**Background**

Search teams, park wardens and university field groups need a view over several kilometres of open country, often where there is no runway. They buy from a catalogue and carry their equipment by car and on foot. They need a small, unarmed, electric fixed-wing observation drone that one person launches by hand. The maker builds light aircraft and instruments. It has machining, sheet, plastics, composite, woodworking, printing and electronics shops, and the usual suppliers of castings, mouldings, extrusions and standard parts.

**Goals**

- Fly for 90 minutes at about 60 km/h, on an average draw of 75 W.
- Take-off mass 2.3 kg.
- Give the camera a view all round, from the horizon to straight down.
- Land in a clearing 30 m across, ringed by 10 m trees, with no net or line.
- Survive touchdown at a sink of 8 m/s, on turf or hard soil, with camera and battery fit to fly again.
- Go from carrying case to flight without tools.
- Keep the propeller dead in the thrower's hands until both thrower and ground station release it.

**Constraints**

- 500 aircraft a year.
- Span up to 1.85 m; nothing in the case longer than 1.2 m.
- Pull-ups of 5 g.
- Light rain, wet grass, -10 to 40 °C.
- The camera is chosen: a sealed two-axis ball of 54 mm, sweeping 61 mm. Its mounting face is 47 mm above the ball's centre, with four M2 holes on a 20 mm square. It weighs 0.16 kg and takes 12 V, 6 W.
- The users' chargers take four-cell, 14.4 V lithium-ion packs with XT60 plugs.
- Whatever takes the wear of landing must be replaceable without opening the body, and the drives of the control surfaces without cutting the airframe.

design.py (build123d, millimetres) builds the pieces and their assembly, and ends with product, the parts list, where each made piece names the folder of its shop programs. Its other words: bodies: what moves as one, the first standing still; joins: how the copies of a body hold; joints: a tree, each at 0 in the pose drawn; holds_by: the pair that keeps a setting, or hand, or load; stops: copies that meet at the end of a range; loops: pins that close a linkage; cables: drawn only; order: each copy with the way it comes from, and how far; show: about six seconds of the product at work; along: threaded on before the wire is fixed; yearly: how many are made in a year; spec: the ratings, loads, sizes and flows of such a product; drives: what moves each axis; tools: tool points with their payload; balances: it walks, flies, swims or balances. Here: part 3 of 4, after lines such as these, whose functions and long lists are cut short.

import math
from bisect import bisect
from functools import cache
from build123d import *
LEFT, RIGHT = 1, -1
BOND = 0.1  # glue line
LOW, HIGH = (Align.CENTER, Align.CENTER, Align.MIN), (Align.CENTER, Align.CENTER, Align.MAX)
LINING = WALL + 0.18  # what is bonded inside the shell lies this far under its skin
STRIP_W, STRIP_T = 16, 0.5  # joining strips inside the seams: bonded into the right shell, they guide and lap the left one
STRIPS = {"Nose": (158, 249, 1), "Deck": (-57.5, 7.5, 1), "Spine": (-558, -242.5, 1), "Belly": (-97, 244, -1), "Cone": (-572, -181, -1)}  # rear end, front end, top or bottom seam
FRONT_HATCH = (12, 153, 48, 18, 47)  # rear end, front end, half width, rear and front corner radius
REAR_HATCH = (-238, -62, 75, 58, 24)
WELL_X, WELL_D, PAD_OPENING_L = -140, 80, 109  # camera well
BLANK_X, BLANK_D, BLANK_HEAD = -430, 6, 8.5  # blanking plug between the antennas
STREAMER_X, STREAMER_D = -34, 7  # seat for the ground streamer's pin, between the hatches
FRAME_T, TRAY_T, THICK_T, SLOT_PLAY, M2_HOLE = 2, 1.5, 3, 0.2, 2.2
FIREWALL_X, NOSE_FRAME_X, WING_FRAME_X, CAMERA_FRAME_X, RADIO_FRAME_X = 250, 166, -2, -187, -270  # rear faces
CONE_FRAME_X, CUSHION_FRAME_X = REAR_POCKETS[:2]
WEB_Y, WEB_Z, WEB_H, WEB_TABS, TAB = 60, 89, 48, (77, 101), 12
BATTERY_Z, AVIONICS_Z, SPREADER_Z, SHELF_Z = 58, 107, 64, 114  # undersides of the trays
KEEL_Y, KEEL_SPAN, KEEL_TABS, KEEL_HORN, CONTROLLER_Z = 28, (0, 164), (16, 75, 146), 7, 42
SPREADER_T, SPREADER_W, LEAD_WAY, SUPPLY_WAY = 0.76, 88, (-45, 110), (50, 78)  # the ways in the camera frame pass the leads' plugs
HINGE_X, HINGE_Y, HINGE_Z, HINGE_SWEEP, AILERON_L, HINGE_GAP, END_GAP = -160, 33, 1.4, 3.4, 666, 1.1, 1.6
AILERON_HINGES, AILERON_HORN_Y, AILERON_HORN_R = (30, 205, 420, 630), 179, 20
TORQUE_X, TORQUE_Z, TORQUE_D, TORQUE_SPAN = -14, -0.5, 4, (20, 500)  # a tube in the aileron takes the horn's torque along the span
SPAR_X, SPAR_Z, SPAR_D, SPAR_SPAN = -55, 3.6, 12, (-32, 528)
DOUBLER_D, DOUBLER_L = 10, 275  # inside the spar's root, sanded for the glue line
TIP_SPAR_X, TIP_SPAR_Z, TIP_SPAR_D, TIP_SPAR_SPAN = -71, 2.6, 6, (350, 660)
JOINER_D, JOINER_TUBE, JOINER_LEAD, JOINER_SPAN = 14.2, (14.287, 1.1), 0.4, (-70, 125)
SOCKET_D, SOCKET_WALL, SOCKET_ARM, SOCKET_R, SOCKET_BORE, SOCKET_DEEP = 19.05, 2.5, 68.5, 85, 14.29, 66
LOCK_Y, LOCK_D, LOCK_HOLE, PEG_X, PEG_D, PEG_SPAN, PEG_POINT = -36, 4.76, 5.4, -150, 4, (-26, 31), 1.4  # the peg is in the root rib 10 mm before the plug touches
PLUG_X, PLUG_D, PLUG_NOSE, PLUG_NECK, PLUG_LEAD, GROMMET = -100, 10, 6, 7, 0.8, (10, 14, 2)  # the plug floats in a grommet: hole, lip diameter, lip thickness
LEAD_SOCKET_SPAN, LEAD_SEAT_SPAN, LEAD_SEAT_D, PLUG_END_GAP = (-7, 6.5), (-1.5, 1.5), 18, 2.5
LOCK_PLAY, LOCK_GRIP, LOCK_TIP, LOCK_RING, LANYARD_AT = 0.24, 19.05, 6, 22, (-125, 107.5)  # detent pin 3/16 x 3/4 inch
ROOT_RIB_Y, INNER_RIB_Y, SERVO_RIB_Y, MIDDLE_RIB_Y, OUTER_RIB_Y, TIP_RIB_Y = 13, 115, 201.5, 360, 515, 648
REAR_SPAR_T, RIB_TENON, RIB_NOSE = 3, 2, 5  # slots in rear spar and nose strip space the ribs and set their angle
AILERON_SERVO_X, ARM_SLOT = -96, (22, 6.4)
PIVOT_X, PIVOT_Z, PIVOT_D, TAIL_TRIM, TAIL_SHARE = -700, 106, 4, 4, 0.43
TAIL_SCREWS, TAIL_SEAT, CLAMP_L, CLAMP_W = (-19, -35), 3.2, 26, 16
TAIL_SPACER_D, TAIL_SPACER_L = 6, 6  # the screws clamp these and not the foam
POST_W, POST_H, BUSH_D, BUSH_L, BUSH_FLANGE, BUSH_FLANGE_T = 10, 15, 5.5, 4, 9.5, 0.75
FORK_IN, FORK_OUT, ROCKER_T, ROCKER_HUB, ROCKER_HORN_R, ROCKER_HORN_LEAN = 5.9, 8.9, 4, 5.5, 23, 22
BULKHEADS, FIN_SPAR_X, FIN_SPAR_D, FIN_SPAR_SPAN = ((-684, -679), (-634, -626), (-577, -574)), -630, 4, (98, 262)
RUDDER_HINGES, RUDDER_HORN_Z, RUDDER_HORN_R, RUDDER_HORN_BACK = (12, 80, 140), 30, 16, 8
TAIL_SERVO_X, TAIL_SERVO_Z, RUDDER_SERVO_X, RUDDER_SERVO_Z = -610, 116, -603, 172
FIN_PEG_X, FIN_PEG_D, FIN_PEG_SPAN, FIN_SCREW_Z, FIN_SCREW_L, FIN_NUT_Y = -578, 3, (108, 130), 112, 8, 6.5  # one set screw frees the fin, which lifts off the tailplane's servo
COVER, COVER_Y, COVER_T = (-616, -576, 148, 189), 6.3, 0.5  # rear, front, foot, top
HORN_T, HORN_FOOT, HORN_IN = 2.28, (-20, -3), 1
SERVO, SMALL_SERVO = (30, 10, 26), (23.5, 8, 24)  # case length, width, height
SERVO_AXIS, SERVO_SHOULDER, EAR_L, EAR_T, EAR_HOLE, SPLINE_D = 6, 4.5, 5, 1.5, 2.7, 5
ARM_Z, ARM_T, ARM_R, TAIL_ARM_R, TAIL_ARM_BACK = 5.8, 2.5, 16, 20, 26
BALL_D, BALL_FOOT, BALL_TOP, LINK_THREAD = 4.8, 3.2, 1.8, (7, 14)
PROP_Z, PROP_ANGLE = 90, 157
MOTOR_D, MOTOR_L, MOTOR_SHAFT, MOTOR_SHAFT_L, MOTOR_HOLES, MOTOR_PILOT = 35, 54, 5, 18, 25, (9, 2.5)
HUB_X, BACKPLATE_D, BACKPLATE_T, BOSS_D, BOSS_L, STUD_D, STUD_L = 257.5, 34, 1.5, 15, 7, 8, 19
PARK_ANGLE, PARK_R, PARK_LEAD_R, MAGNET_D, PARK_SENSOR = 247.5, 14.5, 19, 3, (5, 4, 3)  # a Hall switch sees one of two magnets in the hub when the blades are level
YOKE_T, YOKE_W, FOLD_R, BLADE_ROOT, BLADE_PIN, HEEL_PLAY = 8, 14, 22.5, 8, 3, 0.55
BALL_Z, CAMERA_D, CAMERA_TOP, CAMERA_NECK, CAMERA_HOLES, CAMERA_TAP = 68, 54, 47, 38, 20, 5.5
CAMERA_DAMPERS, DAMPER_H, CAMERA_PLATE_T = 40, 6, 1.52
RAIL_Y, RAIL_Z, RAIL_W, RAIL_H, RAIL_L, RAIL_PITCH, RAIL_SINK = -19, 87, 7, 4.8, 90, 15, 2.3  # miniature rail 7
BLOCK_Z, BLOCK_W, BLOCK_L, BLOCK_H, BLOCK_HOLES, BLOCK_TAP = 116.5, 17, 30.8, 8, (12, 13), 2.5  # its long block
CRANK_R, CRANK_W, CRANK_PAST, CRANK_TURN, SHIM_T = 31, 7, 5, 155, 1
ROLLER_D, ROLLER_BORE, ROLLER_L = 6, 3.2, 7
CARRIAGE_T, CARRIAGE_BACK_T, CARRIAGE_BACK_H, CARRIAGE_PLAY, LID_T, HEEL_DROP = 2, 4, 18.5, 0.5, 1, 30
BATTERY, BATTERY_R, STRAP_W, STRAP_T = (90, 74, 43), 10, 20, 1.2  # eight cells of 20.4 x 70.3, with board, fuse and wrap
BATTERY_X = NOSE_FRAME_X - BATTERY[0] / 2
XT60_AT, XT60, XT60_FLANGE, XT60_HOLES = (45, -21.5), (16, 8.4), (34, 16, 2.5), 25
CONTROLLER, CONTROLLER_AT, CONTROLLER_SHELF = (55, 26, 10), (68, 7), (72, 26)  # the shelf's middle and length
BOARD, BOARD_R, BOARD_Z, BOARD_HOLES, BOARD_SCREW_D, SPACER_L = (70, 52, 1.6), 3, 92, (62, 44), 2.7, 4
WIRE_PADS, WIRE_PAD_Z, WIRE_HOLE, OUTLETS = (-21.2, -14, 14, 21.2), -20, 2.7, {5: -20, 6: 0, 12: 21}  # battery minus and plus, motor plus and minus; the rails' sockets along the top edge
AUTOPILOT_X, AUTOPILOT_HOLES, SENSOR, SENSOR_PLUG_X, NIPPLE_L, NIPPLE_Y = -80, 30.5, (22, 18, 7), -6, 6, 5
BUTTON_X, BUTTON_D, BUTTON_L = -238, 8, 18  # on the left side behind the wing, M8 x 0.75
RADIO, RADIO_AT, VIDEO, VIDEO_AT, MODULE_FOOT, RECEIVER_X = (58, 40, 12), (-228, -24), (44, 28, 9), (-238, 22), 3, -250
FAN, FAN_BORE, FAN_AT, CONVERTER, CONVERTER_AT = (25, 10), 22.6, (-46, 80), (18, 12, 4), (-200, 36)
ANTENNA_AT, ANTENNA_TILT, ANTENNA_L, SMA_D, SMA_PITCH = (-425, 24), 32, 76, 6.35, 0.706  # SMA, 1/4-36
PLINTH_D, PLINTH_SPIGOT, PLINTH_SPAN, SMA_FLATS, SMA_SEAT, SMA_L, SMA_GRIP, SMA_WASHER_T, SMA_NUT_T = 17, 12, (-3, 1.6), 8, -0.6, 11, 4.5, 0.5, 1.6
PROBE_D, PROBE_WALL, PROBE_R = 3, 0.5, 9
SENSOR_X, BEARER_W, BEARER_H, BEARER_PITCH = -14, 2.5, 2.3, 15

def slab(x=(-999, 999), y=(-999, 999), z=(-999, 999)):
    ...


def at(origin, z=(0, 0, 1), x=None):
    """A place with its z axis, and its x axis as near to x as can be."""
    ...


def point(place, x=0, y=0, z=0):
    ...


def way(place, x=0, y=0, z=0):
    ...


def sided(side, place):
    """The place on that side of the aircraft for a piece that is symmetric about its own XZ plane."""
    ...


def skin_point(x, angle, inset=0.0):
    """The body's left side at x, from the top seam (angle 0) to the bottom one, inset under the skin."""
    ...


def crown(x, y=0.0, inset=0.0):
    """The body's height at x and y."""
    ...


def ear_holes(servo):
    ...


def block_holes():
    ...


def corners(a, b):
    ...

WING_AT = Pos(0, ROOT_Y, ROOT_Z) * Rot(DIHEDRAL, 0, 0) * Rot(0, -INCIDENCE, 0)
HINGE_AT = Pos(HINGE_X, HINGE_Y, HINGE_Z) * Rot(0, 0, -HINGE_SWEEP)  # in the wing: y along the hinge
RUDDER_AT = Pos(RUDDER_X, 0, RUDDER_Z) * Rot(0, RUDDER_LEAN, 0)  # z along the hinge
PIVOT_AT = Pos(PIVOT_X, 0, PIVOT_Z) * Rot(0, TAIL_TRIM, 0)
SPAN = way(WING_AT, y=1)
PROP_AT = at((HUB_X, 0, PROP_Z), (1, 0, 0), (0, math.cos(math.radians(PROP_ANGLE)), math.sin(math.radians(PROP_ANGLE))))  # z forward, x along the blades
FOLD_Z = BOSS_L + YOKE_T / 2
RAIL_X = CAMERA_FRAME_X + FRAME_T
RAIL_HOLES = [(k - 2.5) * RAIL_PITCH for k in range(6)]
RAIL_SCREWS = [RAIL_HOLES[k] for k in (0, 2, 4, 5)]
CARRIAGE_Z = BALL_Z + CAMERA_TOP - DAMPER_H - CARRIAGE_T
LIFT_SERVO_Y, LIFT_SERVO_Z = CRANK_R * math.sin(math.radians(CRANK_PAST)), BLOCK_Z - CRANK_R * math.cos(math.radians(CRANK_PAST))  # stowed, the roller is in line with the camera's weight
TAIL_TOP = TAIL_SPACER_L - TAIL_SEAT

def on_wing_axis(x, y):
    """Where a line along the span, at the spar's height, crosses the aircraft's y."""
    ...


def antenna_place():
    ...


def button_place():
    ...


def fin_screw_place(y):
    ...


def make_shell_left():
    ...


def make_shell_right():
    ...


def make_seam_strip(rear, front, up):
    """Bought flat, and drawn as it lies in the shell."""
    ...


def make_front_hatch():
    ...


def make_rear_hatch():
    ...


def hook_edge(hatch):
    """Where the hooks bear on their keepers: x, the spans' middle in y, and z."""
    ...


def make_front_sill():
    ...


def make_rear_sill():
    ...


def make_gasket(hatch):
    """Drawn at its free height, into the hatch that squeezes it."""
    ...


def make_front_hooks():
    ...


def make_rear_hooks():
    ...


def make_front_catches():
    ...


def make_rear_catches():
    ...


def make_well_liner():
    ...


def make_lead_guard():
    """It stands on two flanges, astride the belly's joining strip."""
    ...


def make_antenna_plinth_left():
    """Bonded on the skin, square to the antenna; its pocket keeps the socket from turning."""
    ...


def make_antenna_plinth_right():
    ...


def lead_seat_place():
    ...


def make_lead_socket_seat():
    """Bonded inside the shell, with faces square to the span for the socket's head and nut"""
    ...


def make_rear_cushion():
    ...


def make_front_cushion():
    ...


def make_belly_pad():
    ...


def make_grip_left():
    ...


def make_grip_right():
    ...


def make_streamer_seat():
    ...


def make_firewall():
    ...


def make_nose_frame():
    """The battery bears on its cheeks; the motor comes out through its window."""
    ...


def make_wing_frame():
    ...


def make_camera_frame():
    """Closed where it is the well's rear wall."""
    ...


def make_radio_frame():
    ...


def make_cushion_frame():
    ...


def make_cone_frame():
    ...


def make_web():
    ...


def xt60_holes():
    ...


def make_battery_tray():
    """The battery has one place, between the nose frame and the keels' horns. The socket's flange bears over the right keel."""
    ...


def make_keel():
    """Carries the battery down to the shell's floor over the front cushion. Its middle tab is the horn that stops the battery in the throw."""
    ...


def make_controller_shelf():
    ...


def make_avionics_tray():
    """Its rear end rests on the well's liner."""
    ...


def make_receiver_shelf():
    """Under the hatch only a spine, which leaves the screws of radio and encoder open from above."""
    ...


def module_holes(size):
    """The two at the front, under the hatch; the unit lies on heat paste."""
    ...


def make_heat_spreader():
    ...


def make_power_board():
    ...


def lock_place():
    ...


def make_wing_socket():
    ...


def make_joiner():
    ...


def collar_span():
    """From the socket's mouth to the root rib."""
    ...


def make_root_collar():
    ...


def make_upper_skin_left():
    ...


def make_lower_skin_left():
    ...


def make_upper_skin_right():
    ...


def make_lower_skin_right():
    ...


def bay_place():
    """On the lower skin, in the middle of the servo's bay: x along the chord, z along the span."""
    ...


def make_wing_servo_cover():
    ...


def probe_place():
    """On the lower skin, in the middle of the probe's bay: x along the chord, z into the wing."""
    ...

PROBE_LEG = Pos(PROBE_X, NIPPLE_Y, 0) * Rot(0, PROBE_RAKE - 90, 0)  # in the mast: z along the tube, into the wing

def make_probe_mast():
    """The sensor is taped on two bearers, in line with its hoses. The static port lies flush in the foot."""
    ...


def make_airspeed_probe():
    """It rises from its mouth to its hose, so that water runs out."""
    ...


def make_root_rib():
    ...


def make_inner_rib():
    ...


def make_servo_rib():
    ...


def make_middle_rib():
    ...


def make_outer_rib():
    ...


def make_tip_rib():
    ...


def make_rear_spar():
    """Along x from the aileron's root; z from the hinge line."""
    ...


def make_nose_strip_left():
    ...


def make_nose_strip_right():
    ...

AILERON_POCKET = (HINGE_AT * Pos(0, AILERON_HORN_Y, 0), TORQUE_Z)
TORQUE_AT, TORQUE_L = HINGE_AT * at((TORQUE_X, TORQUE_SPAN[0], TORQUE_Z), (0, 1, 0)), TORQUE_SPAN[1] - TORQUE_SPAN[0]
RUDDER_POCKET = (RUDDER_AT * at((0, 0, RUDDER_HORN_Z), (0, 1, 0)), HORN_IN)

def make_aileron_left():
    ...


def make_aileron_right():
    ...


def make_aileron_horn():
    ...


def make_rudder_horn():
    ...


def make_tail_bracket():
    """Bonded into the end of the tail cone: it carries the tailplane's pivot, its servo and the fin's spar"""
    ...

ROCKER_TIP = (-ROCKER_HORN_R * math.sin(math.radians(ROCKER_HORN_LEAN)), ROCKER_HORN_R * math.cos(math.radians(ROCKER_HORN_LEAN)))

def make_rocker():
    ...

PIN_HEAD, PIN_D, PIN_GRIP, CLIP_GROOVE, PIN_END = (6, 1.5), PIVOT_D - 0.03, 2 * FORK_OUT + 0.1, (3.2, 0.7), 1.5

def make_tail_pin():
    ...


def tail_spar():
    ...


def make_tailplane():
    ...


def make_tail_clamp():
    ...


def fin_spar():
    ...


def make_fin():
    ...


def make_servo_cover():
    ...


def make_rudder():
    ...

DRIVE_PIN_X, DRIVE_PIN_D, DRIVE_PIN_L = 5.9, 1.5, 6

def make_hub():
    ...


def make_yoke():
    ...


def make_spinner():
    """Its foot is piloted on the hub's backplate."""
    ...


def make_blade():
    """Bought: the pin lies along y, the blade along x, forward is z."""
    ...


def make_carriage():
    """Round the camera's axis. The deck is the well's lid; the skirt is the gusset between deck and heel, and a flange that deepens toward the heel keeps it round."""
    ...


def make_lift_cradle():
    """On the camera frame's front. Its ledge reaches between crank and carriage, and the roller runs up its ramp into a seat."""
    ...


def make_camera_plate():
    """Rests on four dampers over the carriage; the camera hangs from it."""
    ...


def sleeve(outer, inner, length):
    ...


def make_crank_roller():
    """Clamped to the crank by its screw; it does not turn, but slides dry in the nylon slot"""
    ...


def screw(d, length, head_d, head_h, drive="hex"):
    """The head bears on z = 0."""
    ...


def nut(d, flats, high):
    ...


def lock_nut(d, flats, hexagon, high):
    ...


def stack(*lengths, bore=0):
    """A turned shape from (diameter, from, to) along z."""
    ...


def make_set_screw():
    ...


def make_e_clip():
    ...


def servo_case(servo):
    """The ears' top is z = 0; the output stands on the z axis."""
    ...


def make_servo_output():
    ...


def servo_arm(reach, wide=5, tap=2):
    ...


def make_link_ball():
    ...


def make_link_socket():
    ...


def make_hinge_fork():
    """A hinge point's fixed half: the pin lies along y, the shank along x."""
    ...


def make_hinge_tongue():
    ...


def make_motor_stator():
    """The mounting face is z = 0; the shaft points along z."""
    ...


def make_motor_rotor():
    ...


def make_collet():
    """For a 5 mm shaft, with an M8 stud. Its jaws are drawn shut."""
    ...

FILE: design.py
def make_fan():
    """Frame and rotor as one"""
    side, deep = FAN
    with BuildPart() as fan:
        with BuildSketch():
            RectangleRounded(side, side, 2)
            Circle(FAN_BORE / 2, mode=Mode.SUBTRACT)
            Circle(7)
            with PolarLocations(9, 7):
                Rectangle(6, 1)
            with Locations(*corners(side - 5, side - 5)):
                Circle(1.4, mode=Mode.SUBTRACT)
        extrude(amount=deep)
    return fan.part


def make_rail():
    """Along x, standing on z = 0."""
    with BuildPart() as rail:
        Box(RAIL_L, RAIL_W, RAIL_H, align=LOW)
        with Locations((0, RAIL_W / 2, 3.2), (0, -RAIL_W / 2, 3.2)):
            Box(RAIL_L, 1.2, 1.2, mode=Mode.SUBTRACT)
        with Locations(*[(x, 0, RAIL_H) for x in RAIL_HOLES]):
            CounterBoreHole(1.2, 2.1, RAIL_SINK)
    return rail.part


def make_rail_block():
    with BuildPart() as block:
        with Locations((0, 0, BLOCK_H)):
            Box(BLOCK_L, BLOCK_W, BLOCK_H - 1.5, align=HIGH)
        Box(BLOCK_L, RAIL_W + 0.08, RAIL_H + 0.04, align=LOW, mode=Mode.SUBTRACT)
        with Locations((0, RAIL_W / 2, 3.2), (0, -RAIL_W / 2, 3.2)):
            Box(BLOCK_L, 1.1, 1.1)
        with Locations(*[(z, y, BLOCK_H) for y, z in block_holes()]):
            Cylinder(1, BLOCK_TAP, align=HIGH, mode=Mode.SUBTRACT)
    return block.part


def make_camera_base():
    """The camera's three parts stand round the middle of its ball."""
    with BuildPart() as base:
        add(stack((CAMERA_NECK, 33.2, CAMERA_TOP), (12, CAMERA_TOP, CAMERA_TOP + 3)))  # pan motor, slip ring and plug
        with Locations(*[(x, y, CAMERA_TOP) for x, y in corners(CAMERA_HOLES, CAMERA_HOLES)]):
            Cylinder(1, CAMERA_TAP, align=HIGH, mode=Mode.SUBTRACT)
        add(stack((12.08, 33, 43), (16.1, 39.95, 42.05)), mode=Mode.SUBTRACT)
    return base.part


def make_camera_yoke():
    r = CAMERA_D / 2
    with BuildPart() as yoke:
        add(stack((2 * r + 6, r + 1.5, 33), (12, 32, 42.9), (16, 40, 42)))
        with BuildSketch(Plane.XZ):
            Circle(14)
            Rectangle(28, r + 2, align=(Align.CENTER, Align.MIN))
        cheeks = extrude(amount=r + 3, both=True, mode=Mode.PRIVATE)
        add(cheeks.cut(slab(y=(-r + 4, r - 4))) & stack((2 * r + 6.5, -20, 40)))
        Cylinder(4.04, 2 * r - 1, rotation=(90, 0, 0), mode=Mode.SUBTRACT)
    return yoke.part


LENSES = ((9, 16), (-9.5, 14))  # daylight and infrared: y, diameter
LENS_X = 20


def make_camera_ball():
    r = CAMERA_D / 2
    with BuildPart() as ball:
        Sphere(r)
        add(slab((-r - 1, LENS_X + 1), (-r + 4.1, r - 4.1)), mode=Mode.INTERSECT)
        Cylinder(4, 2 * r - 1.2, rotation=(90, 0, 0))
        for y, d in LENSES:
            with Locations(Pos(LENS_X - 1, y * 0.85, 0) * Rot(0, 90, 0)):
                Cylinder(d / 2, 3, align=LOW, mode=Mode.SUBTRACT)
    return ball.part

def make_damper(foot, head):
    """Between two plates of these thicknesses."""
    with BuildPart() as damper:
        add(stack((4, -foot - 1, DAMPER_H + head + 1), (5.4, -foot - 1.5, -foot), (5.4, DAMPER_H + head, DAMPER_H + head + 1.5)))
        with BuildSketch(Plane.XZ):
            Rectangle(4, DAMPER_H, align=Align.MIN)
        waist = revolve(axis=Axis.Z, mode=Mode.PRIVATE)
        add(waist.fillet(1.2, waist.edges().filter_by(GeomType.CIRCLE)))
        Cylinder(1, 40, mode=Mode.SUBTRACT)
    return damper.part


def module(size, holes=(), plugs=(), radius=2):
    """A cased unit standing on z = 0, with holes for sunk M2 screws and keyed plugs at (x, y)."""
    with BuildPart() as part:
        Box(*size, align=LOW)
        fillet(part.edges().filter_by(Axis.Z), radius)
        for x, y in holes:
            with Locations((x, y, size[2])):
                CounterBoreHole(M2_HOLE / 2, 2.2, size[2] - MODULE_FOOT)
        for x, y in plugs:
            with Locations((x, y, size[2] - 1)):
                Box(5, 8, 3.5, align=LOW)
    return part.part


def make_autopilot():
    with BuildPart() as pilot:
        with BuildSketch():
            RectangleRounded(38, 38, 3.5)
            with Locations(*corners(AUTOPILOT_HOLES, AUTOPILOT_HOLES)):
                Circle(2, mode=Mode.SUBTRACT)
        extrude(amount=TRAY_T)
        Box(24, 36, 8, align=LOW)
        Box(36, 22, 6, align=LOW)  # sockets for servos, sensors and radio
    return pilot.part


def make_battery():
    with BuildPart() as pack:
        Box(*BATTERY, align=LOW)
        fillet(pack.edges().filter_by(Axis.Y), BATTERY_R)
    return pack.part


def make_strap():
    """Its loop under the tray and up the battery's sides."""
    with BuildPart() as strap:
        with BuildSketch(Plane.YZ):
            with Locations((0, BATTERY[2])):
                Rectangle(BATTERY[1] + 2 * STRAP_T, BATTERY[2] + TRAY_T + STRAP_T, align=(Align.CENTER, Align.MAX))
                Rectangle(BATTERY[1], BATTERY[2] + TRAY_T, align=(Align.CENTER, Align.MAX), mode=Mode.SUBTRACT)
        extrude(amount=STRAP_W / 2, both=True)
    return strap.part


def make_strap_end():
    """The same strap's end, which closes over the battery."""
    with BuildPart() as end:
        Box(STRAP_W, BATTERY[1] + 2 * STRAP_T, STRAP_T, align=LOW)
        fillet(end.edges().filter_by(Axis.X).group_by(Axis.Z)[-1], STRAP_T - 0.2)
    return end.part


def make_battery_socket():
    with BuildPart() as socket:
        with Locations((0, 0, -7)):
            Box(*XT60, 16, align=LOW)
        with BuildSketch():
            RectangleRounded(*XT60_FLANGE[:2], 4)
            with GridLocations(XT60_HOLES, 0, 2, 1):
                Circle(BOARD_SCREW_D / 2, mode=Mode.SUBTRACT)
        extrude(amount=XT60_FLANGE[2])
        with Locations((0, 0, 2)):
            Box(XT60[0] - 2.2, XT60[1] - 2.2, 7, align=LOW, mode=Mode.SUBTRACT)
    return socket.part


def make_battery_plug():
    with BuildPart() as plug:
        Box(*XT60, 9, align=LOW)
        Box(XT60[0] - 2.17, XT60[1] - 2.17, 6.5, align=HIGH)
    return plug.part


def make_wing_lead_socket():
    """M8 x 0.75, along the span."""
    (back, face), head = LEAD_SOCKET_SPAN, LEAD_SEAT_SPAN[1]
    with BuildPart() as socket:
        add(stack((BUTTON_D, back, head), (PLUG_D, head, face)))
        with Locations((0, 0, face)):
            CounterSinkHole(PLUG_NOSE / 2, PLUG_NOSE / 2 + PLUG_LEAD, face + PLUG_END_GAP, 90)
    return socket.part


def make_wing_lead_plug():
    """Its neck lies in the root rib's grommet."""
    half = FRAME_T / 2 + GROMMET[2]
    with BuildPart() as plug:
        add(stack((PLUG_NOSE - 0.1, 0, ROOT_RIB_Y), (PLUG_D, ROOT_RIB_Y - half - 1, ROOT_RIB_Y - half), (PLUG_NECK, ROOT_RIB_Y - half, ROOT_RIB_Y + half), (PLUG_D - 1, ROOT_RIB_Y + half, ROOT_RIB_Y + half + 4)))
        chamfer(plug.edges().sort_by(Axis.Z)[0], PLUG_LEAD)
    return plug.part


def make_grommet():
    hole, lip, thick = GROMMET
    half = FRAME_T / 2
    return stack((hole, -half, half), (lip, -half - thick, -half), (lip, half, half + thick), bore=PLUG_NECK)


def make_incidence_peg():
    with BuildPart() as peg:
        Cylinder(PEG_D / 2, PEG_SPAN[1] - PEG_SPAN[0], align=LOW)
        chamfer(peg.edges().sort_by(Axis.Z)[-1], PEG_POINT)
    return peg.part


def make_blanking_plug():
    """Its head lies on z = 0."""
    shank, grip = BLANK_D / 2 - 0.05, LINING + STRIP_T + 0.7
    with BuildPart() as plug:
        with BuildSketch(Plane.XZ):
            with BuildLine():
                ThreePointArc((0, 1.6), (BLANK_HEAD / 4, 1.35), (BLANK_HEAD / 2, 0.6))
                Polyline((BLANK_HEAD / 2, 0.6), (BLANK_HEAD / 2, 0), (shank, 0), (shank, -grip), (shank + 0.4, -grip), (shank - 0.5, -7), (shank - 1, -7), (shank - 1, 0), (0, 0), (0, 1.6))
            make_face()
        revolve(axis=Axis.Z)
        for turn in (45, 135):
            Box(BLANK_HEAD, 1.2, 8, rotation=(0, 0, turn), align=HIGH, mode=Mode.SUBTRACT)
    return plug.part


def make_airspeed_sensor():
    """One nipple for the probe's pressure and one for the static port's."""
    with BuildPart() as sensor:
        add(module(SENSOR, plugs=[(SENSOR_PLUG_X, 0)]))
        with Locations(*[at((SENSOR[0] / 2, side * NIPPLE_Y, SENSOR[2] / 2), (1, 0, 0)) for side in (LEFT, RIGHT)]):
            Cylinder(PROBE_D / 2, NIPPLE_L, align=LOW)
    return sensor.part


def make_antenna_socket():
    """SMA, 1/4-36."""
    with BuildPart() as socket:
        with BuildSketch(Plane.XY.offset(SMA_SEAT)):
            RegularPolygon(SMA_FLATS / 2, 6, major_radius=False)
        extrude(amount=-2)
        add(stack((SMA_D, SMA_SEAT, SMA_SEAT + SMA_L), (4, -9, SMA_SEAT)))
        Cylinder(0.75, 30, mode=Mode.SUBTRACT)
    return socket.part


def make_lock_pin():
    """Drawn back until its ball meets the socket's far side. The ring is one with it"""
    seat = LOCK_GRIP - SOCKET_D / 2 + 0.2
    with BuildPart() as pin:
        add(stack((LOCK_D, seat - LOCK_GRIP - LOCK_TIP, seat), (8, seat, seat + 2)))
        chamfer(pin.edges().sort_by(Axis.Z)[0], 0.75)
        with Locations((0, 0, seat + 2)):
            Box(3, LOCK_D - 1, 8, align=LOW)
        with Locations((LOCK_D / 2 - 0.55, 0, seat - LOCK_GRIP - 1)):
            Sphere(1)  # sprung ball
        with Locations((0, 0, seat + 6.5 + LOCK_RING / 2)):
            Torus(LOCK_RING / 2 - 0.75, 0.75, rotation=(90, 0, 0))
    return pin.part


def make_antenna():
    """It bottoms on the socket's face; its skirt covers the nut and stands clear of the plinth."""
    rim, face = PLINTH_SPAN[1] + 0.3, SMA_SEAT + SMA_L
    with BuildPart() as antenna:
        with BuildSketch(Plane.XZ):
            Polygon((5.3, rim), (7.5, rim), (7.5, 5), (5.5, 20), (4.6, ANTENNA_L - 1.5), (3.4, ANTENNA_L), (0, ANTENNA_L), (0, face), (SMA_D / 2, face), (SMA_D / 2, face - SMA_GRIP), (5.3, face - SMA_GRIP), align=None)
        revolve(axis=Axis.Z)
    return antenna.part


# ---------------------------------------------------------------- assembly

SIDES = {"left": LEFT, "right": RIGHT}
HINGE_POINTS_AT = [*(sided(side, WING_AT * HINGE_AT * Pos(0, s, 0)) for side in (LEFT, RIGHT) for s in AILERON_HINGES), *(RUDDER_AT * Pos(0, 0, z) * Rot(90, 0, 0) for z in RUDDER_HINGES)]
WING_SERVO_AT = WING_AT * at((AILERON_SERVO_X, SERVO_RIB_Y + FRAME_T / 2 + EAR_T, SPAR_Z), (0, 1, 0), (-1, 0, 0))
SERVOS_AT = [sided(LEFT, WING_SERVO_AT), sided(RIGHT, WING_SERVO_AT), at((TAIL_SERVO_X, 0, TAIL_SERVO_Z), x=(-1, 0, 0)), at((CAMERA_FRAME_X - SHIM_T, LIFT_SERVO_Y, LIFT_SERVO_Z), (1, 0, 0), (0, -1, 0))]
EAR_SCREWS_AT = [place * Pos(x, 0, 0) for place in (*SERVOS_AT[:2], SERVOS_AT[3] * Pos(0, 0, -EAR_T) * Rot(180, 0, 0)) for x in ear_holes(SERVO)]
RUDDER_SERVO_AT = at((RUDDER_SERVO_X, -0.5, RUDDER_SERVO_Z), x=(-1, 0, 0))
WING_ARM_AT = at(WING_SERVO_AT.position, SPAN, way(WING_AT, z=-1))
ARMS_AT = [sided(LEFT, WING_ARM_AT), sided(RIGHT, WING_ARM_AT), SERVOS_AT[2] * Rot(0, 0, 90 - TAIL_ARM_BACK), at(SERVOS_AT[3].position, (1, 0, 0), (0, -LIFT_SERVO_Y, BLOCK_Z - LIFT_SERVO_Z)), RUDDER_SERVO_AT * Rot(0, 0, 90)]
AILERON_HORN_AT, RUDDER_HORN_AT = WING_AT * AILERON_POCKET[0], RUDDER_POCKET[0]
ARM_BALL = ARM_Z + ARM_T + BALL_FOOT
AILERON_BALL_AT = AILERON_HORN_AT * at((0, HORN_T / 2 + BALL_FOOT, -AILERON_HORN_R), (0, 1, 0))
LINKS = {  # the balls on the servo's arm and on the horn
    "left aileron": (ARMS_AT[0] * Pos(ARM_R, 0, ARM_BALL), sided(LEFT, AILERON_BALL_AT)),
    "right aileron": (ARMS_AT[1] * Pos(ARM_R, 0, ARM_BALL), sided(RIGHT, AILERON_BALL_AT)),
    "tailplane": (ARMS_AT[2] * Pos(TAIL_ARM_R, 0, ARM_BALL), PIVOT_AT * at((ROCKER_TIP[0], -FORK_OUT - BALL_FOOT, ROCKER_TIP[1]), (0, -1, 0))),
    "rudder": (ARMS_AT[4] * Pos(ARM_R, 0, ARM_BALL), RUDDER_HORN_AT * at((-RUDDER_HORN_BACK, -HORN_T / 2 - BALL_FOOT, -RUDDER_HORN_R), (0, -1, 0)))}
BALLS_AT = [ball for pair in LINKS.values() for ball in pair]
ROD_L = {name: round((a.position - b.position).length - 2 * LINK_THREAD[0] - 1) for name, (a, b) in LINKS.items()}
CAMERA_AT = Pos(WELL_X, 0, BALL_Z)
RAIL_AT = at((RAIL_X, RAIL_Y, RAIL_Z), (1, 0, 0), (0, 0, 1))
MODULE_HOLES_AT = [Pos(place[0] + x, place[1] + y, SPREADER_Z) for size, place in ((RADIO, RADIO_AT), (VIDEO, VIDEO_AT)) for x, y in module_holes(size)]
BOARD_AT = at((WING_FRAME_X + FRAME_T + SPACER_L, 0, BOARD_Z), (1, 0, 0), (0, 1, 0))
MOTOR_AT = at((FIREWALL_X, 0, PROP_Z), (1, 0, 0), (0, 1, 0))
BLADES_AT = [PROP_AT * Rot(0, 0, turn) * Pos(FOLD_R, 0, FOLD_Z) for turn in (0, 180)]
PROBE_AT = WING_AT * probe_place()
SENSOR_AT = PROBE_AT * Pos(SENSOR_X, 0, BEARER_H)
AVIONICS_TOP, BATTERY_TOP = AVIONICS_Z + TRAY_T, BATTERY_Z + TRAY_T
PARK_AT = MOTOR_AT * Rot(0, 0, PARK_ANGLE) * Pos(PARK_R, 0, THICK_T)
TAIL_PLUG, TAIL_PLUGS_AT = (26, 8, 4), [Pos(-535, side * 5, 93) for side in (LEFT, RIGHT)]  # in the leads' slack, under the fin's slot


def link_end(ball, other):
    """A ball link's socket points along x to the other ball."""
    along = (other.position - ball.position).normalized()
    up = way(ball, z=1)
    return at(ball.position, up - along * up.dot(along), along)


def rod_place(name):
    a, b = (ball.position for ball in LINKS[name])
    return at((a + b) / 2 + (a - b).normalized() * ROD_L[name] / 2, a - b)


def both(place):
    return [sided(LEFT, place), sided(RIGHT, place)]


def along_span(x, y, z=SPAR_Z):
    return both(WING_AT * at((x, y, z), (0, 1, 0)))


def rib_places(y):
    return both(WING_AT * Pos(0, y, 0))


if __name__ == "__main__":
    cap = cache(lambda d, length: screw(d, length, {2: 3.8, 2.5: 4.5, 3: 5.5}[d], d))
    pan, button, tapping = screw(2, 4, 4, 1.6, "cross"), screw(3, 6, 5.7, 1.65), screw(2.2, 6.5, 4.2, 1.8, "cross")
    servo, output, arm, ball, socket, fork, eye = servo_case(SERVO), make_servo_output(), servo_arm(ARM_R), make_link_ball(), make_link_socket(), make_hinge_fork(), make_hinge_tongue()
    small_nut, panel_nut, left_wing, right_wing = nut(2, 4, 1.6), nut(BUTTON_D, 10, 2), WING_AT, sided(RIGHT, WING_AT)
    copies = lambda part, places: [place * part for place in places]
    assembly = Compound(children=[
        Location() * make_shell_left(),  # Shell left-1
        Location() * make_shell_right(),  # Shell right-1
        Location() * make_seam_strip(*STRIPS["Nose"]),  # Nose seam strip-1
        Location() * make_seam_strip(*STRIPS["Deck"]),  # Deck seam strip-1
        Location() * make_seam_strip(*STRIPS["Spine"]),  # Spine seam strip-1
        Location() * make_seam_strip(*STRIPS["Belly"]),  # Belly seam strip-1
        Location() * make_seam_strip(*STRIPS["Cone"]),  # Cone seam strip-1
        Pos(BLANK_X, 0, crown(BLANK_X + BLANK_HEAD / 2)) * make_blanking_plug(),  # Blanking plug-1
        Location() * make_front_hatch(),  # Front hatch-1
        Location() * make_rear_hatch(),  # Rear hatch-1
        Location() * make_front_sill(),  # Front sill-1
        Location() * make_rear_sill(),  # Rear sill-1
        Location() * make_gasket(FRONT_HATCH),  # Front gasket-1
        Location() * make_gasket(REAR_HATCH),  # Rear gasket-1
        Location() * make_front_hooks(),  # Front hooks-1
        Location() * make_front_catches(),  # Front catches-1
        Location() * make_rear_hooks(),  # Rear hooks-1
        Location() * make_rear_catches(),  # Rear catches-1
        Location() * make_well_liner(),  # Well liner-1
        Location() * make_lead_guard(),  # Lead guard-1
        Location() * make_rear_cushion(),  # Rear cushion-1
        Location() * make_belly_pad(),  # Belly pad-1
        Location() * make_front_cushion(),  # Front cushion-1
        Location() * make_grip_left(),  # Grip left-1
        Location() * make_grip_right(),  # Grip right-1
        Pos(skin_point(STREAMER_X, 0)) * make_streamer_seat(),  # Streamer seat-1
        PROBE_AT * make_probe_mast(),  # Probe mast-1
        PROBE_AT * Pos(PROBE_LEG.position) * make_airspeed_probe(),  # Airspeed probe-1
        Location() * make_antenna_plinth_left(),  # Antenna plinth left-1
        Location() * make_antenna_plinth_right(),  # Antenna plinth right-1
        *copies(make_antenna_socket(), both(antenna_place())),  # Antenna socket
        *copies(sleeve(10, SMA_D + 0.05, SMA_WASHER_T), both(antenna_place() * Pos(0, 0, PLINTH_SPAN[1]))),  # Antenna washer
        *copies(nut(SMA_D, SMA_FLATS, SMA_NUT_T), both(antenna_place() * Pos(0, 0, PLINTH_SPAN[1] + SMA_WASHER_T))),  # Antenna nut
        *copies(make_antenna(), both(antenna_place())),  # Antenna
        Pos(FIREWALL_X, 0, 0) * make_firewall(),  # Firewall-1
        Pos(NOSE_FRAME_X, 0, 0) * make_nose_frame(),  # Nose frame-1
        Pos(WING_FRAME_X, 0, 0) * make_wing_frame(),  # Wing frame-1
        Pos(CAMERA_FRAME_X, 0, 0) * make_camera_frame(),  # Camera frame-1
        Pos(RADIO_FRAME_X, 0, 0) * make_radio_frame(),  # Radio frame-1
        Pos(CUSHION_FRAME_X, 0, 0) * make_cushion_frame(),  # Cushion frame-1
        Pos(CONE_FRAME_X, 0, 0) * make_cone_frame(),  # Cone frame-1
        *copies(make_web(), both(Pos(0, WEB_Y + TRAY_T / 2, 0))),  # Web
        Pos(0, 0, BATTERY_Z) * make_battery_tray(),  # Battery tray-1
        *copies(make_keel(), both(Pos(0, KEEL_Y, 0))),  # Keel
        Pos(CONTROLLER_SHELF[0], 0, CONTROLLER_Z) * make_controller_shelf(),  # Controller shelf-1
        Pos(0, 0, AVIONICS_Z) * make_avionics_tray(),  # Avionics tray-1
        Pos(0, 0, SHELF_Z) * make_receiver_shelf(),  # Receiver shelf-1
        Pos(0, 0, SPREADER_Z) * make_heat_spreader(),  # Heat spreader-1
        Pos(on_wing_axis(SPAR_X, 0)) * make_wing_socket(),  # Wing socket-1
        *copies(make_incidence_peg(), along_span(PEG_X, PEG_SPAN[0])),  # Incidence peg
        *copies(make_lock_pin(), both(lock_place())),  # Wing lock pin
        *copies(make_lead_socket_seat(), both(lead_seat_place())),  # Lead socket seat
        *copies(make_wing_lead_socket(), along_span(PLUG_X, 0)),  # Wing lead socket
        *copies(panel_nut, along_span(PLUG_X, LEAD_SEAT_SPAN[0] - 2)),  # Lead socket nut
        *copies(make_wing_lead_plug(), along_span(PLUG_X, 0)),  # Wing lead plug
        *copies(make_grommet(), along_span(PLUG_X, ROOT_RIB_Y)),  # Plug grommet
        left_wing * make_upper_skin_left(),  # Upper skin left-1
        left_wing * make_lower_skin_left(),  # Lower skin left-1
        right_wing * make_upper_skin_right(),  # Upper skin right-1
        right_wing * make_lower_skin_right(),  # Lower skin right-1
        left_wing * make_nose_strip_left(),  # Nose strip left-1
        right_wing * make_nose_strip_right(),  # Nose strip right-1
        *copies(make_joiner(), both(at(point(WING_AT, SPAR_X, JOINER_SPAN[0], SPAR_Z), SPAN))),  # Joiner
        *copies(make_root_collar(), along_span(SPAR_X, collar_span()[0])),  # Root collar
        *copies(stack((SPAR_D, 0, SPAR_SPAN[1] - SPAR_SPAN[0]), bore=SPAR_D - 2), along_span(SPAR_X, SPAR_SPAN[0])),  # Wing spar
        *copies(stack((DOUBLER_D - BOND, 0, DOUBLER_L), bore=DOUBLER_D - 2), along_span(SPAR_X, SPAR_SPAN[0])),  # Spar doubler
        *copies(stack((TIP_SPAR_D, 0, TIP_SPAR_SPAN[1] - TIP_SPAR_SPAN[0]), bore=TIP_SPAR_D - 2), along_span(TIP_SPAR_X, TIP_SPAR_SPAN[0], TIP_SPAR_Z)),  # Tip spar
        *copies(make_root_rib(), rib_places(ROOT_RIB_Y)),  # Root rib
        *copies(make_inner_rib(), rib_places(INNER_RIB_Y)),  # Inner rib
        *copies(make_servo_rib(), rib_places(SERVO_RIB_Y)),  # Servo rib
        *copies(make_middle_rib(), rib_places(MIDDLE_RIB_Y)),  # Middle rib
        *copies(make_outer_rib(), rib_places(OUTER_RIB_Y)),  # Outer rib
        *copies(make_tip_rib(), rib_places(TIP_RIB_Y)),  # Tip rib
        *copies(make_wing_servo_cover(), both(WING_AT * bay_place() * Pos(0, COVER_T / 2, 0))),  # Wing servo cover
        *copies(make_rear_spar(), both(WING_AT * HINGE_AT * at((HINGE_GAP + REAR_SPAR_T / 2, 0, 0), x=(0, 1, 0)))),  # Rear spar
        left_wing * make_aileron_left(),  # Aileron left-1
        right_wing * make_aileron_right(),  # Aileron right-1
        *copies(stack((TORQUE_D, 0, TORQUE_L)), both(WING_AT * TORQUE_AT)),  # Torque tube
        *copies(make_aileron_horn(), both(AILERON_HORN_AT)),  # Aileron horn
        *copies(fork, HINGE_POINTS_AT),  # Hinge fork
        *copies(eye, HINGE_POINTS_AT),  # Hinge tongue
        Location() * make_tail_bracket(),  # Tail bracket-1
        *copies(stack((BUSH_D, BUSH_FLANGE_T - BUSH_L, 0), (BUSH_FLANGE, 0, BUSH_FLANGE_T), bore=PIVOT_D + 0.03), both(PIVOT_AT * at((0, POST_W / 2, 0), (0, 1, 0)))),  # Tail bush
        PIVOT_AT * make_rocker(),  # Rocker-1
        PIVOT_AT * at((0, -FORK_OUT, 0), (0, 1, 0)) * make_tail_pin(),  # Tail pin-1
        PIVOT_AT * at((0, PIN_GRIP - FORK_OUT, 0), (0, 1, 0), (0, 0, 1)) * make_e_clip(),  # Tail pin clip-1
        PIVOT_AT * make_tailplane(),  # Tailplane-1
        PIVOT_AT * Part(tail_spar().wrapped),  # Tailplane spar-1
        *copies(sleeve(TAIL_SPACER_D, 3.2, TAIL_SPACER_L), [PIVOT_AT * Pos(x, 0, -TAIL_SEAT) for x in TAIL_SCREWS]),  # Tailplane spacer
        PIVOT_AT * Pos(sum(TAIL_SCREWS) / 2, 0, TAIL_TOP) * make_tail_clamp(),  # Tail clamp-1
        *copies(screw(3, 12, 5.7, 1.65), [PIVOT_AT * Pos(x, 0, TAIL_TOP + TRAY_T) for x in TAIL_SCREWS]),  # Tailplane screw
        Location() * make_fin(),  # Fin-1
        Location() * Part(fin_spar().wrapped),  # Fin spar-1
        Pos(FIN_PEG_X, 0, 0) * stack((FIN_PEG_D, *FIN_PEG_SPAN)),  # Fin peg-1
        fin_screw_place(FIN_SPAR_D / 2 + FIN_SCREW_L) * make_set_screw(),  # Fin set screw-1
        fin_screw_place(FIN_NUT_Y - 2.4) * nut(3, 5.5, 2.4),  # Fin nut-1
        *copies(module(TAIL_PLUG), TAIL_PLUGS_AT),  # Tail lead plug
        Pos(0, -COVER_Y, 0) * make_servo_cover(),  # Servo cover-1
        Location() * make_rudder(),  # Rudder-1
        RUDDER_HORN_AT * make_rudder_horn(),  # Rudder horn-1
        *copies(servo, SERVOS_AT),  # Servo case
        *copies(output, ARMS_AT[:4]),  # Servo output
        RUDDER_SERVO_AT * servo_case(SMALL_SERVO),  # Rudder servo case-1
        ARMS_AT[4] * output,  # Rudder servo output-1
        *copies(arm, [*ARMS_AT[:2], ARMS_AT[4]]),  # Servo arm
        ARMS_AT[2] * servo_arm(TAIL_ARM_R),  # Tail servo arm-1
        ARMS_AT[3] * servo_arm(CRANK_R, CRANK_W, 3),  # Lift crank-1
        *copies(pan, [place * Pos(0, 0, ARM_Z + ARM_T) for place in ARMS_AT]),  # Arm screw
        *copies(cap(2, 6), EAR_SCREWS_AT),  # Servo screw
        *copies(small_nut, [place * Pos(0, 0, -EAR_T - FRAME_T - shim) * Rot(180, 0, 30) for place, shim in zip(EAR_SCREWS_AT, (0, 0, 0, 0, SHIM_T, SHIM_T))]),  # Servo nut
        *copies(sleeve(4, M2_HOLE, SHIM_T), [SERVOS_AT[3] * Pos(x, 0, 0) for x in ear_holes(SERVO)]),  # Shim
        *copies(tapping, [SERVOS_AT[2] * Pos(x, 0, 0) for x in ear_holes(SERVO)]),  # Tail servo screw
        *copies(ball, BALLS_AT),  # Link ball
        *copies(socket, [link_end(*pair[::turn]) for pair in LINKS.values() for turn in (1, -1)]),  # Link socket
        *copies(cap(2, 8), [place * Pos(0, 0, BALL_TOP) for place in BALLS_AT]),  # Ball screw
        *copies(stack((2, -ROD_L["left aileron"], 0)), [rod_place("left aileron"), rod_place("right aileron")]),  # Aileron rod
        rod_place("tailplane") * stack((2, -ROD_L["tailplane"], 0)),  # Tailplane rod-1
        rod_place("rudder") * stack((2, -ROD_L["rudder"], 0)),  # Rudder rod-1
        MOTOR_AT * make_motor_stator(),  # Motor stator-1
        PROP_AT * Pos(0, 0, FIREWALL_X - HUB_X) * make_motor_rotor(),  # Motor rotor-1
        *copies(button, [MOTOR_AT * Rot(0, 0, 90 * k) * Pos(MOTOR_HOLES / 2, 0, THICK_T) for k in range(4)]),  # Motor screw
        PROP_AT * make_hub(),  # Hub-1
        PROP_AT * make_collet(),  # Collet-1
        *copies(stack((MAGNET_D, 0, BACKPLATE_T)), [PROP_AT * Rot(0, 0, PARK_ANGLE + turn) * Pos(PARK_R, 0, 0) for turn in (0, 180)]),  # Park magnet
        PARK_AT * module(PARK_SENSOR, radius=1),  # Park sensor-1
        PROP_AT * Pos(DRIVE_PIN_X, 0, BOSS_L - DRIVE_PIN_L / 2) * stack((DRIVE_PIN_D, 0, DRIVE_PIN_L)),  # Drive pin-1
        PROP_AT * Pos(0, 0, BOSS_L) * make_yoke(),  # Yoke-1
        PROP_AT * Pos(0, 0, BOSS_L + YOKE_T) * lock_nut(STUD_D, 13, 6.8, 9.2),  # Hub nut-1
        *copies(make_blade(), BLADES_AT),  # Blade
        *copies(cap(3, 20), [place * at((0, YOKE_W / 2, 0), (0, 1, 0)) for place in BLADES_AT]),  # Blade bolt
        *copies(nut(3, 5.5, 4), [place * at((0, -YOKE_W / 2, 0), (0, -1, 0), (0, 0, 1)) for place in BLADES_AT]),  # Blade nut
        PROP_AT * make_spinner(),  # Spinner-1
        PROP_AT * Pos(0, 0, BOSS_L + STUD_L + 2) * cap(3, 8),  # Spinner screw-1
        RAIL_AT * make_rail(),  # Lift rail-1
        RAIL_AT * Pos(BLOCK_Z - RAIL_Z, 0, 0) * make_rail_block(),  # Lift block-1
        *copies(cap(2, 6), [RAIL_AT * Pos(x, 0, RAIL_H - RAIL_SINK) for x in RAIL_SCREWS]),  # Rail screw
        *copies(small_nut, [RAIL_AT * Pos(x, 0, -FRAME_T) * Rot(180, 0, 30) for x in RAIL_SCREWS]),  # Rail nut
        Pos(RAIL_X, 0, 0) * make_lift_cradle(),  # Lift cradle-1
        Pos(WELL_X, 0, CARRIAGE_Z) * make_carriage(),  # Carriage-1

        *copies(cap(2, 6), [RAIL_AT * Pos(BLOCK_Z - RAIL_Z + z, y, BLOCK_H + CARRIAGE_BACK_T) for y, z in block_holes()]),  # Carriage screw
        ARMS_AT[3] * Pos(CRANK_R, 0, ARM_Z + ARM_T) * make_crank_roller(),  # Crank roller-1
        ARMS_AT[3] * Pos(CRANK_R, 0, ARM_Z + ARM_T + ROLLER_L) * cap(3, 10),  # Roller screw-1
        *copies(make_damper(CARRIAGE_T, CAMERA_PLATE_T), [CAMERA_AT * Pos(x, y, CAMERA_TOP - DAMPER_H) for x, y in corners(CAMERA_DAMPERS, CAMERA_DAMPERS)]),  # Camera damper
        CAMERA_AT * Pos(0, 0, CAMERA_TOP) * make_camera_plate(),  # Camera plate-1
        *copies(cap(2, 6), [CAMERA_AT * Pos(x, y, CAMERA_TOP + CAMERA_PLATE_T) for x, y in corners(CAMERA_HOLES, CAMERA_HOLES)]),  # Camera screw
        CAMERA_AT * make_camera_base(),  # Camera base-1
        CAMERA_AT * make_camera_yoke(),  # Camera yoke-1
        CAMERA_AT * make_camera_ball(),  # Camera ball-1
        CAMERA_AT * at((LENS_X - 1, LENSES[0][0] * 0.85, 0), (1, 0, 0)) * stack((LENSES[0][1], 0, 1.5)),  # Daylight window-1
        CAMERA_AT * at((LENS_X - 1, LENSES[1][0] * 0.85, 0), (1, 0, 0)) * stack((LENSES[1][1], 0, 1.5)),  # Infrared window-1
        Pos(BATTERY_X, 0, BATTERY_TOP) * make_battery(),  # Battery-1
        Pos(BATTERY_X, 0, BATTERY_TOP) * make_strap(),  # Battery strap-1
        Pos(BATTERY_X, 0, BATTERY_TOP + BATTERY[2]) * make_strap_end(),  # Strap end-1
        Pos(*XT60_AT, BATTERY_TOP) * make_battery_socket(),  # Battery socket-1
        *copies(cap(2.5, 8), [Pos(x, y, BATTERY_TOP + XT60_FLANGE[2]) for x, y in xt60_holes()]),  # Socket screw
        *copies(nut(2.5, 5, 2), [Pos(x, y, BATTERY_Z) * Rot(180, 0, 0) for x, y in xt60_holes()]),  # Socket nut
        Pos(*XT60_AT, BATTERY_TOP + 9) * make_battery_plug(),  # Battery plug-1
        Pos(*CONTROLLER_AT, CONTROLLER_Z + TRAY_T) * module(CONTROLLER),  # Motor controller-1
        BOARD_AT * make_power_board(),  # Power board-1
        *copies(sleeve(5, 2.7, SPACER_L), [BOARD_AT * Pos(x, y, -SPACER_L) for x, y in corners(*BOARD_HOLES)]),  # Board spacer
        *copies(cap(2.5, 10), [BOARD_AT * Pos(x, y, BOARD[2]) for x, y in corners(*BOARD_HOLES)]),  # Board screw
        *copies(nut(2.5, 5, 2), [BOARD_AT * Pos(x, y, -SPACER_L - FRAME_T) * Rot(180, 0, 0) for x, y in corners(*BOARD_HOLES)]),  # Board nut
        *copies(make_damper(TRAY_T, TRAY_T), [Pos(AUTOPILOT_X + x, y, AVIONICS_TOP) for x, y in corners(AUTOPILOT_HOLES, AUTOPILOT_HOLES)]),  # Damper
        Pos(AUTOPILOT_X, 0, AVIONICS_TOP + DAMPER_H) * make_autopilot(),  # Autopilot-1
        SENSOR_AT * make_airspeed_sensor(),  # Airspeed sensor-1
        button_place() * stack((BUTTON_D, -BUTTON_L, BOND), (11, BOND, 1.5), (6, 1.5, 3)),  # Safety button-1
        button_place() * Pos(0, 0, -LINING - 2.2) * panel_nut,  # Safety button nut-1
        Pos(RECEIVER_X, 0, SHELF_Z + TRAY_T) * module((32, 32, 9)),  # Satellite receiver-1
        Pos(*RADIO_AT, SPREADER_Z + SPREADER_T) * module(RADIO, module_holes(RADIO), [(22, -10), (22, 6)]),  # Radio-1
        Pos(*VIDEO_AT, SPREADER_Z + SPREADER_T) * module(VIDEO, module_holes(VIDEO), [(11, -7), (11, 7), (-16, 0)]),  # Video encoder-1
        Pos(*CONVERTER_AT, SPREADER_Z + SPREADER_T) * module(CONVERTER),  # Lift converter-1
        at((CAMERA_FRAME_X, *FAN_AT), (-1, 0, 0)) * make_fan(),  # Fan-1
        *copies(cap(2, 6), [place * Pos(0, 0, SPREADER_T + MODULE_FOOT) for place in MODULE_HOLES_AT]),  # Module screw
        *copies(small_nut, [place * Rot(180, 0, 0) for place in MODULE_HOLES_AT]),  # Module nut
    ])

GREY, PLATE, ANODISED, NYLON = "#cdd2d8 paint", "#26272a plastic", "black anodised", "black plastic"
UP, DOWN, FORE, AFT, PORT, STARBOARD = (0, 0, 1), (0, 0, -1), (1, 0, 0), (-1, 0, 0), (0, 1, 0), (0, -1, 0)


def made(material, finish, *names, **more):
    return {name: {"folder": name.lower().replace(" ", "_"), "material": material, "finish": finish, **more} for name in names}


def bought(what, material, finish, grams, *threads, **more):
    return {"bought": what, "material": material, "finish": finish, "grams": grams, **({"threads": list(threads)} if threads else {}), **more}


def thread(d, start, end, male=False, pitch=None):
    return {"male": male, "d": d, "pitch": pitch or {2: 0.4, 2.5: 0.45, 3: 0.5, 8: 1.25}[d], "from": start, "to": end}


def arm_entry(reach, tap=2):
    return bought(f"servo arm {reach} mm, 25 teeth, tapped M{tap}", "aluminium", ANODISED, 1 if tap == 2 else 1.6, thread(tap, (reach, 0, ARM_Z + ARM_T), (reach, 0, ARM_Z)))


def numbers(name, *which):
    return [f"{name}-{k}" for k in which]


def put(names, source=None, travel=20, **more):
    return {"put": [names] if isinstance(names, str) else names, **({"from": source, "travel": travel} if source else {}), **more}


def group(name, *parts):
    return {"group": name, "steps": list(parts)}


def linkage(k, name, rod):
    """A rod with its two ball links is built aside, laid in place and screwed to arm and horn."""
    (a, b), ends = LINKS[name], (2 * k - 1, 2 * k)
    along = (b.position - a.position).normalized()
    return [group(f"{name} link", put(rod), *(put([f"Link socket-{n}", f"Link ball-{n}"], along * sign) for n, sign in zip(ends, (-1, 1)))),
            put(f"@{name} link", (way(a, z=1) + way(b, z=1)).normalized()), *(put(f"Ball screw-{n}", way(ball, z=1), 12) for n, ball in zip(ends, (a, b)))]


def hinge_points(which, source):
    return [put([f"Hinge tongue-{n}", f"Hinge fork-{n}"], source) for n in which]


def wing_steps(k, name, *fittings):
    side = SIDES[name]
    wing, hinge = sided(side, WING_AT), sided(side, WING_AT * HINGE_AT)
    out, up, forward = way(wing, y=side), way(wing, z=1), way(hinge, x=1)
    return [group(f"{name} wing", put(f"Joiner-{k}"), put(f"Root collar-{k}", out * -1, 90), put(f"Root rib-{k}", out, 140), put(f"Plug grommet-{k}", out), put(f"Wing lead plug-{k}", out * -1, 30),
                  put(f"Inner rib-{k}", out, 30), put(f"Wing spar-{k}", out, 180), put(f"Spar doubler-{k}", out * -1, 320),
                  group(f"{name} servo rib", put(f"Servo rib-{k}"), put(numbers("Servo nut", 2 * k - 1, 2 * k), out * -1), put([f"Servo case-{k}", f"Servo output-{k}"], out, 40),
                        put(numbers("Servo screw", 2 * k - 1, 2 * k), out), put(f"Servo arm-{k}", out), put(f"Arm screw-{k}", out)),
                  put(f"@{name} servo rib", out, 360), put(f"Middle rib-{k}", out, 180), put(f"Outer rib-{k}", out, 30), put(f"Tip spar-{k}", out, 180), put(f"Tip rib-{k}", out, 30),
                  put(f"Nose strip {name}-1", way(wing, x=1), 30), put(f"Rear spar-{k}", way(wing, x=-1), 30),
                  put(f"Upper skin {name}-1", up, 40), put(f"Lower skin {name}-1", up * -1, 40), put(f"Wing servo cover-{k}", up * -1, 30), *fittings,
                  group(f"{name} aileron", put(f"Torque tube-{k}"), put(f"Aileron {name}-1", in_place="poured"), put(f"Aileron horn-{k}", up * -1), *hinge_points(range(4 * k - 3, 4 * k + 1), forward)),
                  put(f"@{name} aileron", forward * -1, 60), *linkage(k, f"{name} aileron", f"Aileron rod-{k}")),
            put(f"@{name} wing", out, 100), put(f"Wing lock pin-{k}", path=[(-27, 0, 0), (0, 0, 12), (-10, 0, 0), (0, 0, 70)])]


def shell_steps(k, name, *fittings):
    side = SIDES[name]
    mast, out = way(sided(side, antenna_place()), z=1), way(sided(side, WING_AT), y=side)
    return [group(f"{name} shell", put(f"Shell {name}-1"),
                  group(f"{name} plinth", put(f"Antenna plinth {name}-1"), put(f"Antenna socket-{k}", mast * -1), put(f"Antenna washer-{k}", mast), put(f"Antenna nut-{k}", mast)), put(f"@{name} plinth", mast),
                  put(f"Lead socket seat-{k}", out * -1), put(f"Wing lead socket-{k}", out), put(f"Lead socket nut-{k}", out * -1), *fittings),
            put(f"@{name} shell", (0, side, 0), 110)]


def hatch_steps(name, hatch):
    """The hooks go under their keepers first, and the trailing end is pressed down."""
    x, y, _ = hook_edge(hatch)
    return [group(f"{name} hatch", put(f"{name} hatch-1"), put([f"{name} hooks-1", f"{name} catches-1"], DOWN)),
            put(f"@{name} hatch", turn={"at": (x - 2, 0, round(crown(x, y))), "axis": PORT, "angle": 3}, path=[(-2, 0, 0.5), (0, 0, 50)])]


def surface(name, hinge, axis, travel, servo):
    """A control surface's hinge, its servo's, and the rod's ball joint between them."""
    arm, rod = LINKS[name][0], (LINKS[name][1].position - LINKS[name][0].position).normalized()
    return [{"name": name, "type": "hinge", "on": "frame", "moves": name, "at": hinge, "axis": axis, "range": travel},
            {"name": f"{name} servo", "type": "hinge", "on": "frame", "moves": f"{name} servo", "at": servo.position, "axis": way(servo, z=1)},
            {"name": f"{name} rod", "type": "ball", "on": f"{name} servo", "moves": f"{name} rod", "at": arm.position, "axis": rod}]


def glued(*pairs):
    return [[a, b, "glue"] for firsts, seconds in pairs for a in ([firsts] if isinstance(firsts, str) else firsts) for b in ([seconds] if isinstance(seconds, str) else seconds)]


def wing_joins(k, name):
    """Only the two inner ribs are bonded to the joiner. The others slide on the main spar, so that the skins grow and shrink freely with the weather."""
    skins, ribs = [f"Upper skin {name}-1", f"Lower skin {name}-1"], [f"{rib} rib-{k}" for rib in ("Root", "Inner", "Servo", "Middle", "Outer", "Tip")]
    points = range(4 * k - 3, 4 * k + 1)
    return [*glued(skins, (skins, [*ribs, f"Rear spar-{k}", f"Nose strip {name}-1"]), (f"Nose strip {name}-1", ribs), (f"Joiner-{k}", [*ribs[:2], f"Wing spar-{k}", f"Root collar-{k}"]),
                   (f"Wing spar-{k}", f"Spar doubler-{k}"), (f"Tip spar-{k}", ribs[4]), (f"Rear spar-{k}", [*ribs[1:], *numbers("Hinge fork", *points)]), (ribs[2], numbers("Servo nut", 2 * k - 1, 2 * k)),
                   (f"Keel-{k}", ["Battery tray-1", "Controller shelf-1", f"Shell {name}-1"]), (f"Aileron {name}-1", [f"Aileron horn-{k}", *numbers("Hinge tongue", *points)]), (f"Aileron horn-{k}", f"Torque tube-{k}"),
                   (f"Web-{k}", ["Wing socket-1", f"Incidence peg-{k}", "Wing frame-1", "Camera frame-1", "Avionics tray-1"]),
                   (f"Shell {name}-1", [f"Lead socket seat-{k}", f"Antenna plinth {name}-1", f"Grip {name}-1"])),
            [f"Aileron {name}-1", f"Torque tube-{k}", "overmould"], [f"Plug grommet-{k}", ribs[0], "snap"], [f"Wing lead plug-{k}", f"Plug grommet-{k}", "snap"], [f"Wing lock pin-{k}", "Wing socket-1", "snap"]]


SHELLS = ["Shell left-1", "Shell right-1"]
SERVO_NAME, SMALL_SERVO_NAME = "digital wing servo 10 mm, metal gears 300:1, 180 degrees, 6 V 1.2 A, 0.9 N m", "digital wing servo 8 mm, metal gears 280:1, 6 V 0.8 A, 0.45 N m"
MOTOR_NAME, CAMERA_NAME = "brushless outrunner motor 35 x 54, 600 KV, 600 W 36 A, shaft 5", "two-axis gimbal with brushless direct-drive motors, encoders, slip ring, daylight and infrared camera, 12 V 6 W"
RAIL_NAME, STRAP_NAME = f"profile rail and carriage miniature 7, stainless, long, {RAIL_L} long, 1.37 kN", "hook-and-loop strap 20 x 300"
PANEL_NUT = bought("panel nut M8 x 0.75", "brass", "nickel", 0.6, thread(BUTTON_D, (0, 0, 0), (0, 0, 2), False, 0.75))
STRIPS_IN = [f"{name} seam strip-1" for name in STRIPS]
SPLINE_THREAD = thread(2, (0, 0, ARM_Z + ARM_T - 0.8), (0, 0, ARM_Z + ARM_T - 5.3))


def cable(d, finish, *corners, moving=0):
    """Straight runs between rounded corners; the first corners may ride on the camera's carriage."""
    corners = [Vector(p) for p in corners]
    runs = [b - a for a, b in zip(corners, corners[1:])]
    half = [0, *(math.tan(math.radians(a.get_angle(b)) / 2) for a, b in zip(runs, runs[1:])), 0]
    spots = [(0, corners[0], runs[0])]
    for k in range(1, len(runs)):
        radius = min(12 * d, *(0.98 * runs[n].length / (half[n] + half[n + 1]) for n in (k - 1, k)))
        spots += [(k, corners[k] + run.normalized() * sign * radius * half[k], run) for sign, run in ((-1, runs[k - 1]), (1, runs[k]))]
    spots.append((len(runs), corners[-1], runs[-1]))
    return {"d": d, "finish": f"{finish} rubber", "through": [["carriage" if k < moving else "frame", p, run.normalized()] for k, p, run in spots]}


def pilot(x, y):
    """A socket on the autopilot."""
    return AUTOPILOT_X + x, y, AVIONICS_TOP + DAMPER_H + 4


def wire_pad(k, out=0):
    return point(BOARD_AT, WIRE_PADS[k], WIRE_PAD_Z, BOARD[2] + out)


def outlet(volts):
    """From a rail's socket up, to turn aft through the wing frame."""
    return [point(BOARD_AT, OUTLETS[volts], BOARD[1] / 2 + up, BOARD[2] + 2.5) for up in (-3, 8)]


def wing_leads(side):
    """Under the lock pin to the socket, and from the plug to the servo."""
    back, socket, plug, servo = (point(sided(side, WING_AT), x, side * y, SPAR_Z) for x, y in (
        (PLUG_X, LEAD_SOCKET_SPAN[0] - 13), (PLUG_X, LEAD_SOCKET_SPAN[0]), (PLUG_X, ROOT_RIB_Y + 7), (AILERON_SERVO_X, SERVO_RIB_Y + FRAME_T / 2 + EAR_T + SERVO_SHOULDER - SERVO[2])))
    cores = ((way(WING_AT, x=k * (SERVO_CORE + 0.1)), colour) for k, colour in ((-1, "brown"), (0, "red"), (1, "orange")))
    return [cable(SERVO_LEAD, "orange", pilot(7, side * 18), (-73, side * 30, 118.5), (-78, side * 30, 84), (-100, side * 46, 86), back, socket), *(cable(SERVO_CORE, colour, plug + aside, servo + aside) for aside, colour in cores)]
